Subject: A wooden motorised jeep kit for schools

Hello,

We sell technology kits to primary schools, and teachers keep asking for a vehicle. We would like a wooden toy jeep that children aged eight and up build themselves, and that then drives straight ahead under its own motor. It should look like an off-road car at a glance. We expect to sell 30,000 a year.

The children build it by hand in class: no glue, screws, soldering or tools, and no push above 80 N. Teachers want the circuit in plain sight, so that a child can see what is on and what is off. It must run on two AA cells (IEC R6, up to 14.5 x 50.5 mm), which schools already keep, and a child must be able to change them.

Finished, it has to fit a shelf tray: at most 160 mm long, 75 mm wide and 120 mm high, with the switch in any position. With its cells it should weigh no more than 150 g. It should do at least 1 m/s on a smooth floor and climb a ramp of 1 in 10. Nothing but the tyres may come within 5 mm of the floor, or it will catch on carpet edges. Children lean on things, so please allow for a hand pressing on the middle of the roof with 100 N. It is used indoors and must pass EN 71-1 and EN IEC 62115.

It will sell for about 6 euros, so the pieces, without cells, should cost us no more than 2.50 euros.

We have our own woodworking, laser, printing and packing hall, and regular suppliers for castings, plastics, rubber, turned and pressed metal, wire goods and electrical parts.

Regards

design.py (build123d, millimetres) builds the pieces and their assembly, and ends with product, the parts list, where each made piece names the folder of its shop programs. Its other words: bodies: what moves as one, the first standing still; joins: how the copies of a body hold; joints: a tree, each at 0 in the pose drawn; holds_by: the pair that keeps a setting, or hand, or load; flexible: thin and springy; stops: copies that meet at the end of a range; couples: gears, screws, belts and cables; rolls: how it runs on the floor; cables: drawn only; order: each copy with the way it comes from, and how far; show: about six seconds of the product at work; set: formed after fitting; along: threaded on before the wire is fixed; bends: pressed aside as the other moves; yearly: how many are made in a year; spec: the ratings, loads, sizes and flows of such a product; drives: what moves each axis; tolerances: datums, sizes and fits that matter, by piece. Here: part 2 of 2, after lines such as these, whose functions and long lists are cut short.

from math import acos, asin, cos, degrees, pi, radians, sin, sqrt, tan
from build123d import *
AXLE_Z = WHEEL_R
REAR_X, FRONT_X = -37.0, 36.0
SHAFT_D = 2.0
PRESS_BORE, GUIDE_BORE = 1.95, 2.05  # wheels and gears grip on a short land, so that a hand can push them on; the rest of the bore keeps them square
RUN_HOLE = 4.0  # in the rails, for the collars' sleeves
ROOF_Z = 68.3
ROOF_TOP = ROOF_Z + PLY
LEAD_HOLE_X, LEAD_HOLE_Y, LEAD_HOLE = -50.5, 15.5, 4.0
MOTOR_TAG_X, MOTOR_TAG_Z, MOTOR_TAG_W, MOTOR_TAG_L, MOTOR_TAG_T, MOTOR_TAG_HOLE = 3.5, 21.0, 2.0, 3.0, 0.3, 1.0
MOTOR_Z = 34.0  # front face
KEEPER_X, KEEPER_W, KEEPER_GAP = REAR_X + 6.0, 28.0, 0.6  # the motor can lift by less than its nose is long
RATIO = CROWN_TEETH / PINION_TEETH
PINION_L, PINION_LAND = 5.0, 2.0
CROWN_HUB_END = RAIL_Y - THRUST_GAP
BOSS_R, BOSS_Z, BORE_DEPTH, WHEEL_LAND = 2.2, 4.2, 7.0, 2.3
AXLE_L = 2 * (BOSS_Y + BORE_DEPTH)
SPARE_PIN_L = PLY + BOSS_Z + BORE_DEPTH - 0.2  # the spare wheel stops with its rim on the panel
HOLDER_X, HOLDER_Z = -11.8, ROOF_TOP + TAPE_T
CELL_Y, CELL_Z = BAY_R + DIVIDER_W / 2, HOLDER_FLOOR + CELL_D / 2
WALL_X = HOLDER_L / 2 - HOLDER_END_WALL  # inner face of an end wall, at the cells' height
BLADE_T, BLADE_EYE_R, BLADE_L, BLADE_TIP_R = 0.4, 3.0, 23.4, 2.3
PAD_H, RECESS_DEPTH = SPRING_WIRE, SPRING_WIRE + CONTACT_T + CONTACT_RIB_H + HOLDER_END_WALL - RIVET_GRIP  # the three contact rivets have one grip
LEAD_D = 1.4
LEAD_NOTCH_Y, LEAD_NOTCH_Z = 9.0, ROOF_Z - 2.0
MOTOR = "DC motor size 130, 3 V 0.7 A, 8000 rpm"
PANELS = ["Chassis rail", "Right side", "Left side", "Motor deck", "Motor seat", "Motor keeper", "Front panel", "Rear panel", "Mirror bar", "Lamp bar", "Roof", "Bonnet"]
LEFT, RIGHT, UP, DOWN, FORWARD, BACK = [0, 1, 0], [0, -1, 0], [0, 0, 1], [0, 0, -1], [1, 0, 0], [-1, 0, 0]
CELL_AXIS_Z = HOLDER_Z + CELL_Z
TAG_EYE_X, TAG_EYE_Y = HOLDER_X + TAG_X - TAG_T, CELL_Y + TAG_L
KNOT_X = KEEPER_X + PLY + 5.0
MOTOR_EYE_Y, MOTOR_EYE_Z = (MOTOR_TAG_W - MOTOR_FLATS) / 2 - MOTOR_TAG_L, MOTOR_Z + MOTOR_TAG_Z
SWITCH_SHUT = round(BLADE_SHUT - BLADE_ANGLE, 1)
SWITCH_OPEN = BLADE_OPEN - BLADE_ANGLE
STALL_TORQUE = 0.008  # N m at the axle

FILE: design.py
LAND_BAND, WIRE_BAND = [0, 0.02], [-0.01, 0.005]  # the lands are 0.02 tight at the least, and 0.055 at the most, so that no push passes 80 N

product = {
    "name": "Wooden motorised toy jeep kit",
    "yearly": 30000,
    "pieces": {
        **{name: {"folder": name.lower().replace(" ", "_"), "material": "plywood", "finish": "plywood"} for name in PANELS},
        "Wheel": {"folder": "wheel", "material": "PP", "finish": "black plastic"},
        "Axle": {"folder": "axle", "material": "steel C45", "finish": "nickel"},
        "Spare pin": {"folder": "spare_pin", "material": "cold-heading steel C10C", "finish": "nickel"},
        "Collar": {"folder": "collar", "material": "PP", "finish": "orange plastic"},
        "Crown gear": {"folder": "crown_gear", "material": "acetal (POM)", "finish": "white plastic"},
        "Pinion": {"folder": "pinion", "material": "acetal (POM)", "finish": "white plastic"},
        "Cell holder": {"folder": "cell_holder", "material": "ABS", "finish": "black plastic"},
        "Switch blade": {"folder": "switch_blade", "material": "stainless spring steel 301", "finish": "nickel"},
        "Switch contact": {"folder": "switch_contact", "material": "stainless spring steel 301", "finish": "nickel", "flexible": True},
        "Lead tag": {"folder": "lead_tag", "material": "brass C260", "finish": "tin"},
        "Contact rivet": {"folder": "contact_rivet", "material": "brass C260", "finish": "nickel", "set": True},
        "Pivot rivet": {"folder": "pivot_rivet", "material": "brass C260", "finish": "nickel", "set": True},
        "Tape pad": {"folder": "tape_pad", "material": "foam", "finish": "white foam"},
        "Motor": {"bought": MOTOR, "material": "steel", "finish": "zinc steel", "grams": 14.7},
        "Motor end cap": {"bought": MOTOR, "material": "PA6", "finish": "#e8e0cc plastic", "grams": 1.4},
        "Motor rotor": {"bought": MOTOR, "material": "steel", "finish": "steel", "grams": 0.85},
        "Motor tag": {"bought": MOTOR, "material": "brass", "finish": "brass"},
        "Wave washer": {"bought": "curved spring washer DIN 137 A3, 3.2 x 6 x 0.4, free height 0.75, 80 N at 0.6", "material": "stainless spring steel 301", "finish": "stainless steel"},
        "Cell spring": {"bought": "conical battery spring for AA with rivet eye 2.1, wire 0.5, free length 6, 5.5 N at 3", "material": "spring steel", "finish": "nickel", "flexible": True},
        "AA cell": {"bought": "CELL AA", "finish": "#d81820 paint", "grams": 17},
    },
    "bodies": {
        "body": ["Chassis rail-1"],
        "rear axle": ["Axle-1", "Wheel-1", "Wheel-2", "Collar-1", "Collar-2", "Crown gear-1"],
        "front axle": ["Axle-2", "Wheel-3", "Wheel-4", "Collar-3", "Collar-4"],
        "rotor": ["Motor rotor-1", "Pinion-1"],
        "blade": ["Switch blade-1"],
    },
    "joins": [
        *[[f"Chassis rail-{n}", f"{panel}-1", "press"] for n in (1, 2) for panel in ("Motor deck", "Motor seat", "Front panel", "Rear panel")],
        *[[side, f"{panel}-1", "press"] for side in ("Right side-1", "Left side-1") for panel in ("Rear panel", "Roof", "Bonnet", "Mirror bar")],
        *[[panel, "Roof-1", "press"] for panel in ("Lamp bar-1", "Motor keeper-1")],
        *[["Motor-1", panel, "press"] for panel in ("Motor deck-1", "Motor seat-1")],
        # Gears and wheels go on with 50 to 70 N. The collars are loose, and captive between wheel and rail.
        ["Pinion-1", "Motor rotor-1", "press"],
        *[[copy, "Axle-1", "press"] for copy in ("Crown gear-1", "Wheel-1", "Wheel-2")],
        *[[copy, "Axle-2", "press"] for copy in ("Wheel-3", "Wheel-4")],
        *[[copy, "Spare pin-1", "press"] for copy in ("Rear panel-1", "Wheel-5")],
        *[[f"Tape pad-{n}", copy, "glue"] for n in (1, 2) for copy in ("Roof-1", "Cell holder-1")],
        ["Pivot rivet-1", "Cell holder-1", "stake"],
        *[["Contact rivet-1", copy, "stake"] for copy in ("Cell spring-2", "Switch contact-1", "Cell holder-1")],
        *[["Contact rivet-2", copy, "stake"] for copy in ("Cell spring-1", "Cell holder-1", "Lead tag-1")],
        *[["Contact rivet-3", copy, "stake"] for copy in ("Cell holder-1", "Lead tag-2")],
        *[[f"AA cell-{n}", "Cell holder-1", "snap"] for n in (1, 2)],
    ],
    "joints": [
        {"name": "rear axle", "type": "hinge", "on": "body", "moves": "rear axle", "at": [REAR_X, 0, AXLE_Z], "axis": LEFT},
        {"name": "front axle", "type": "hinge", "on": "body", "moves": "front axle", "at": [FRONT_X, 0, AXLE_Z], "axis": LEFT},
        {"name": "motor", "type": "hinge", "on": "body", "moves": "rotor", "at": [REAR_X, 0, MOTOR_Z], "axis": UP},
        {"name": "switch", "type": "hinge", "on": "body", "moves": "blade", "at": [HOLDER_X + WALL_X - BLADE_T / 2, -CELL_Y, CELL_AXIS_Z], "axis": FORWARD,
         "range": [SWITCH_SHUT, SWITCH_OPEN], "holds_by": ["Wave washer-1", "Switch blade-1"]},
    ],
    "stops": [{"joint": "switch", "at": end, "between": ["Switch blade-1", "Cell holder-1"]} for end in (SWITCH_SHUT, SWITCH_OPEN)],
    "bends": [["Switch contact-1", "Switch blade-1"]],
    "couples": [{"follows": "motor", "drive": "rear axle", "ratio": -RATIO, "between": ["Pinion-1", "Crown gear-1"]}],
    # At a full 3 V the motor stalls at 2 mN m and runs free at 8,000 rpm; it is rated at 5,000 rpm. The gears pass on four fifths of its torque.
    "drives": [{"joint": "rear axle", "by": ["Motor-1", "Motor rotor-1"], "rated": 0.003, "peak": STALL_TORQUE, "speed": 6000}],
    "rolls": {"along": FORWARD, "wheels": [["rear axle", "Wheel-1"], ["rear axle", "Wheel-2"], ["front axle", "Wheel-3"], ["front axle", "Wheel-4"]], "driven_by": "rear axle"},
    # One rail: 3 V from two zinc-carbon AA cells in series, 0.2 A running and at most 0.7 A stalled, on 26 AWG leads. The cells' resistance limits a short to 2.3 A, but alkaline cells give more.
    # Left cell's plus, red lead, motor, blue lead, right cell's minus. The knife switch links the cells' front ends, so it cuts the only drive.
    # The maker solders the leads to the holder's tags; the builder hooks them through the motor's tags, red to the one marked plus, and twists them tight.
    # Each lead is knotted in front of the keeper, which takes a pull from outside. Knots, twists and solder aren't drawn
    "cables": [
        {"d": LEAD_D, "finish": "#2f74c0 plastic", "through": [
            ["body", [TAG_EYE_X, -TAG_EYE_Y, CELL_AXIS_Z], [-1, -0.5, -0.6]],
            ["body", [-48, -14.5, 73.8], [-1, -0.2, -0.9]],
            ["body", [LEAD_HOLE_X, -LEAD_HOLE_Y, ROOF_Z], DOWN],
            ["body", [-43, -13.5, 61], [1, 0.3, 0]],
            ["body", [KEEPER_X, -LEAD_NOTCH_Y, LEAD_NOTCH_Z], FORWARD],
            ["body", [KNOT_X, -LEAD_NOTCH_Y, LEAD_NOTCH_Z], FORWARD],
            ["body", [-7.5, -14.2, 55], FORWARD],
            ["body", [5.2, -1, 55], LEFT],
            ["body", [-6, 15, 55.5], BACK],
            ["body", [-19, 2, 58], RIGHT],
            ["body", [REAR_X + MOTOR_TAG_X, MOTOR_EYE_Y, MOTOR_EYE_Z + MOTOR_TAG_T], [-1, 0, -0.4]]]},
        {"d": LEAD_D, "finish": "red plastic", "through": [
            ["body", [TAG_EYE_X - PAD_H, TAG_EYE_Y, CELL_AXIS_Z], [-1, 0.5, -0.6]],
            ["body", [-48, 14.5, 73.8], [-1, 0.2, -0.9]],
            ["body", [LEAD_HOLE_X, LEAD_HOLE_Y, ROOF_Z], DOWN],
            ["body", [-43, 13.5, 61], [1, -0.3, 0]],
            ["body", [KEEPER_X, LEAD_NOTCH_Y, LEAD_NOTCH_Z], FORWARD],
            ["body", [KNOT_X, LEAD_NOTCH_Y, LEAD_NOTCH_Z], FORWARD],
            ["body", [2.5, LEAD_NOTCH_Y, LEAD_NOTCH_Z], FORWARD],
            ["body", [9, 2, 65], RIGHT],
            ["body", [1, -5, 62.5], [-1, -0.1, -0.3]],
            ["body", [-22, -9, 54], [-1, 0, -0.2]],
            ["body", [-34, -9, 53.2], BACK],
            ["body", [REAR_X - MOTOR_TAG_X, MOTOR_EYE_Y, MOTOR_EYE_Z], [-1, 0, 0.6]]]},
    ],
    "order": [
        # The holder comes riveted from the maker.
        {"group": "holder", "steps": [
            {"put": ["Cell holder-1"]},
            {"put": ["Switch blade-1"], "from": UP, "travel": 12},
            {"put": ["Switch contact-1"], "path": [[-3, 0, 0], [0, 0, 15]]},
            {"put": ["Lead tag-1", "Lead tag-2"], "from": BACK, "travel": 5},
            {"put": ["Wave washer-1"], "from": UP, "travel": 12},
            {"put": ["Cell spring-1", "Cell spring-2"], "from": UP, "travel": 12},
            {"put": ["Pivot rivet-1", "Contact rivet-1"], "path": [[-8, 0, 0], [0, 0, 12]]},
            {"put": ["Contact rivet-2", "Contact rivet-3"], "path": [[8, 0, 0], [0, 0, 12]]}]},
        {"group": "motor", "steps": [
            {"put": ["Motor-1", "Motor end cap-1", "Motor rotor-1", "Motor tag-1", "Motor tag-2"]},
            {"put": ["Pinion-1"], "from": DOWN, "travel": 8}]},
        {"group": "rear axle", "steps": [
            {"put": ["Wheel-2"]},
            {"put": ["Axle-1"], "from": RIGHT, "travel": 15},
            {"put": ["Collar-2"], "from": RIGHT, "travel": 50}]},
        {"group": "front axle", "steps": [
            {"put": ["Wheel-4"]},
            {"put": ["Axle-2"], "from": RIGHT, "travel": 15},
            {"put": ["Collar-4"], "from": RIGHT, "travel": 50}]},
        # The spare wheel goes on while the pin's head can lie on the table.
        {"group": "rear panel", "steps": [
            {"put": ["Rear panel-1"]},
            {"put": ["Spare pin-1"], "from": FORWARD, "travel": 15},
            {"put": ["Wheel-5"], "from": BACK, "travel": 15}]},
        {"group": "roof", "steps": [
            {"put": ["Roof-1"]},
            {"put": ["Tape pad-1", "Tape pad-2"], "from": UP, "travel": 15},
            {"put": ["@holder"], "from": UP, "travel": 15},
            {"put": ["Motor keeper-1"], "from": DOWN, "travel": 10}]},
        # Chassis, built up on the left wheels as they lie on the table. Each wheel stops on its axle's end, and the crown gear on the left collar's sleeve.
        {"put": ["Chassis rail-2"]},
        {"put": ["@rear axle"], "from": LEFT, "travel": 45},
        {"put": ["@front axle"], "from": LEFT, "travel": 45},
        {"put": ["Crown gear-1"], "from": RIGHT, "travel": 40},
        {"put": ["Motor seat-1"], "from": RIGHT, "travel": 30},
        {"put": ["Chassis rail-1"], "from": RIGHT, "travel": 20},
        {"put": ["Collar-1", "Collar-3"], "from": RIGHT, "travel": 20},
        {"put": ["Wheel-1", "Wheel-3"], "from": RIGHT, "travel": 15},
        {"put": ["Motor deck-1"], "from": UP, "travel": 10},
        {"put": ["@motor"], "from": UP, "travel": 30},
        {"put": ["Front panel-1"], "from": UP, "travel": 25},
        {"put": ["@rear panel"], "from": UP, "travel": 30},
        # The leads reach 100 beyond the keeper: they go onto the motor in the open, with the roof lying beside the chassis, and the drive is tried.
        # Body: once shut, it lifts off the chassis in one piece.
        {"put": ["Left side-1"], "from": LEFT, "travel": 10},
        {"put": ["Bonnet-1"], "from": RIGHT, "travel": 50},
        {"put": ["@roof"], "from": RIGHT, "travel": 50},
        {"put": ["Right side-1"], "from": RIGHT, "travel": 10},
        {"put": ["Mirror bar-1"], "from": UP, "travel": 30},
        {"put": ["Lamp bar-1"], "from": UP, "travel": 10},
        {"put": ["AA cell-1", "AA cell-2"], "from": UP, "travel": 25},
    ],
    "show": [
        {"move": {"switch": SWITCH_SHUT}, "seconds": 0.8},
        {"move": {"rear axle": 1080}, "seconds": 4.2, "steady": True},
        {"move": {"switch": 50}, "seconds": 1},
    ],
    "tolerances": {
        "Wheel": {"features": [{"at": [PRESS_BORE / 2, 0, BOSS_Z + BORE_DEPTH - WHEEL_LAND / 2], "size": LAND_BAND}]},
        "Pinion": {"features": [{"at": [PRESS_BORE / 2, 0, PINION_L - PINION_LAND / 2], "size": LAND_BAND}]},
        "Crown gear": {"datums": [[RUN_HOLE / 2, 0, CROWN_HUB_END], [PRESS_BORE / 2, 0, 0]],
                       "features": [{"at": [PRESS_BORE / 2, 0, 0], "size": LAND_BAND}, {"at": [RUN_HOLE / 2, 0, -CROWN_HUB_END], "place": 0.1}]},
        "Axle": {"features": [{"at": [SHAFT_D / 2, 0, AXLE_L / 2], "size": WIRE_BAND}]},
        "Spare pin": {"features": [{"at": [SHAFT_D / 2, 0, -SPARE_PIN_L / 2], "size": WIRE_BAND}]},
    },
    "spec": {"grams": 120, "volts": 3, "watts": 0.6,
             "loads": [{"joint": "rear axle", "newton_metres": STALL_TORQUE}, {"on": "Roof-1", "newtons": 100, "way": DOWN, "at": [HOLDER_X, 0, ROOF_TOP]}]},
}
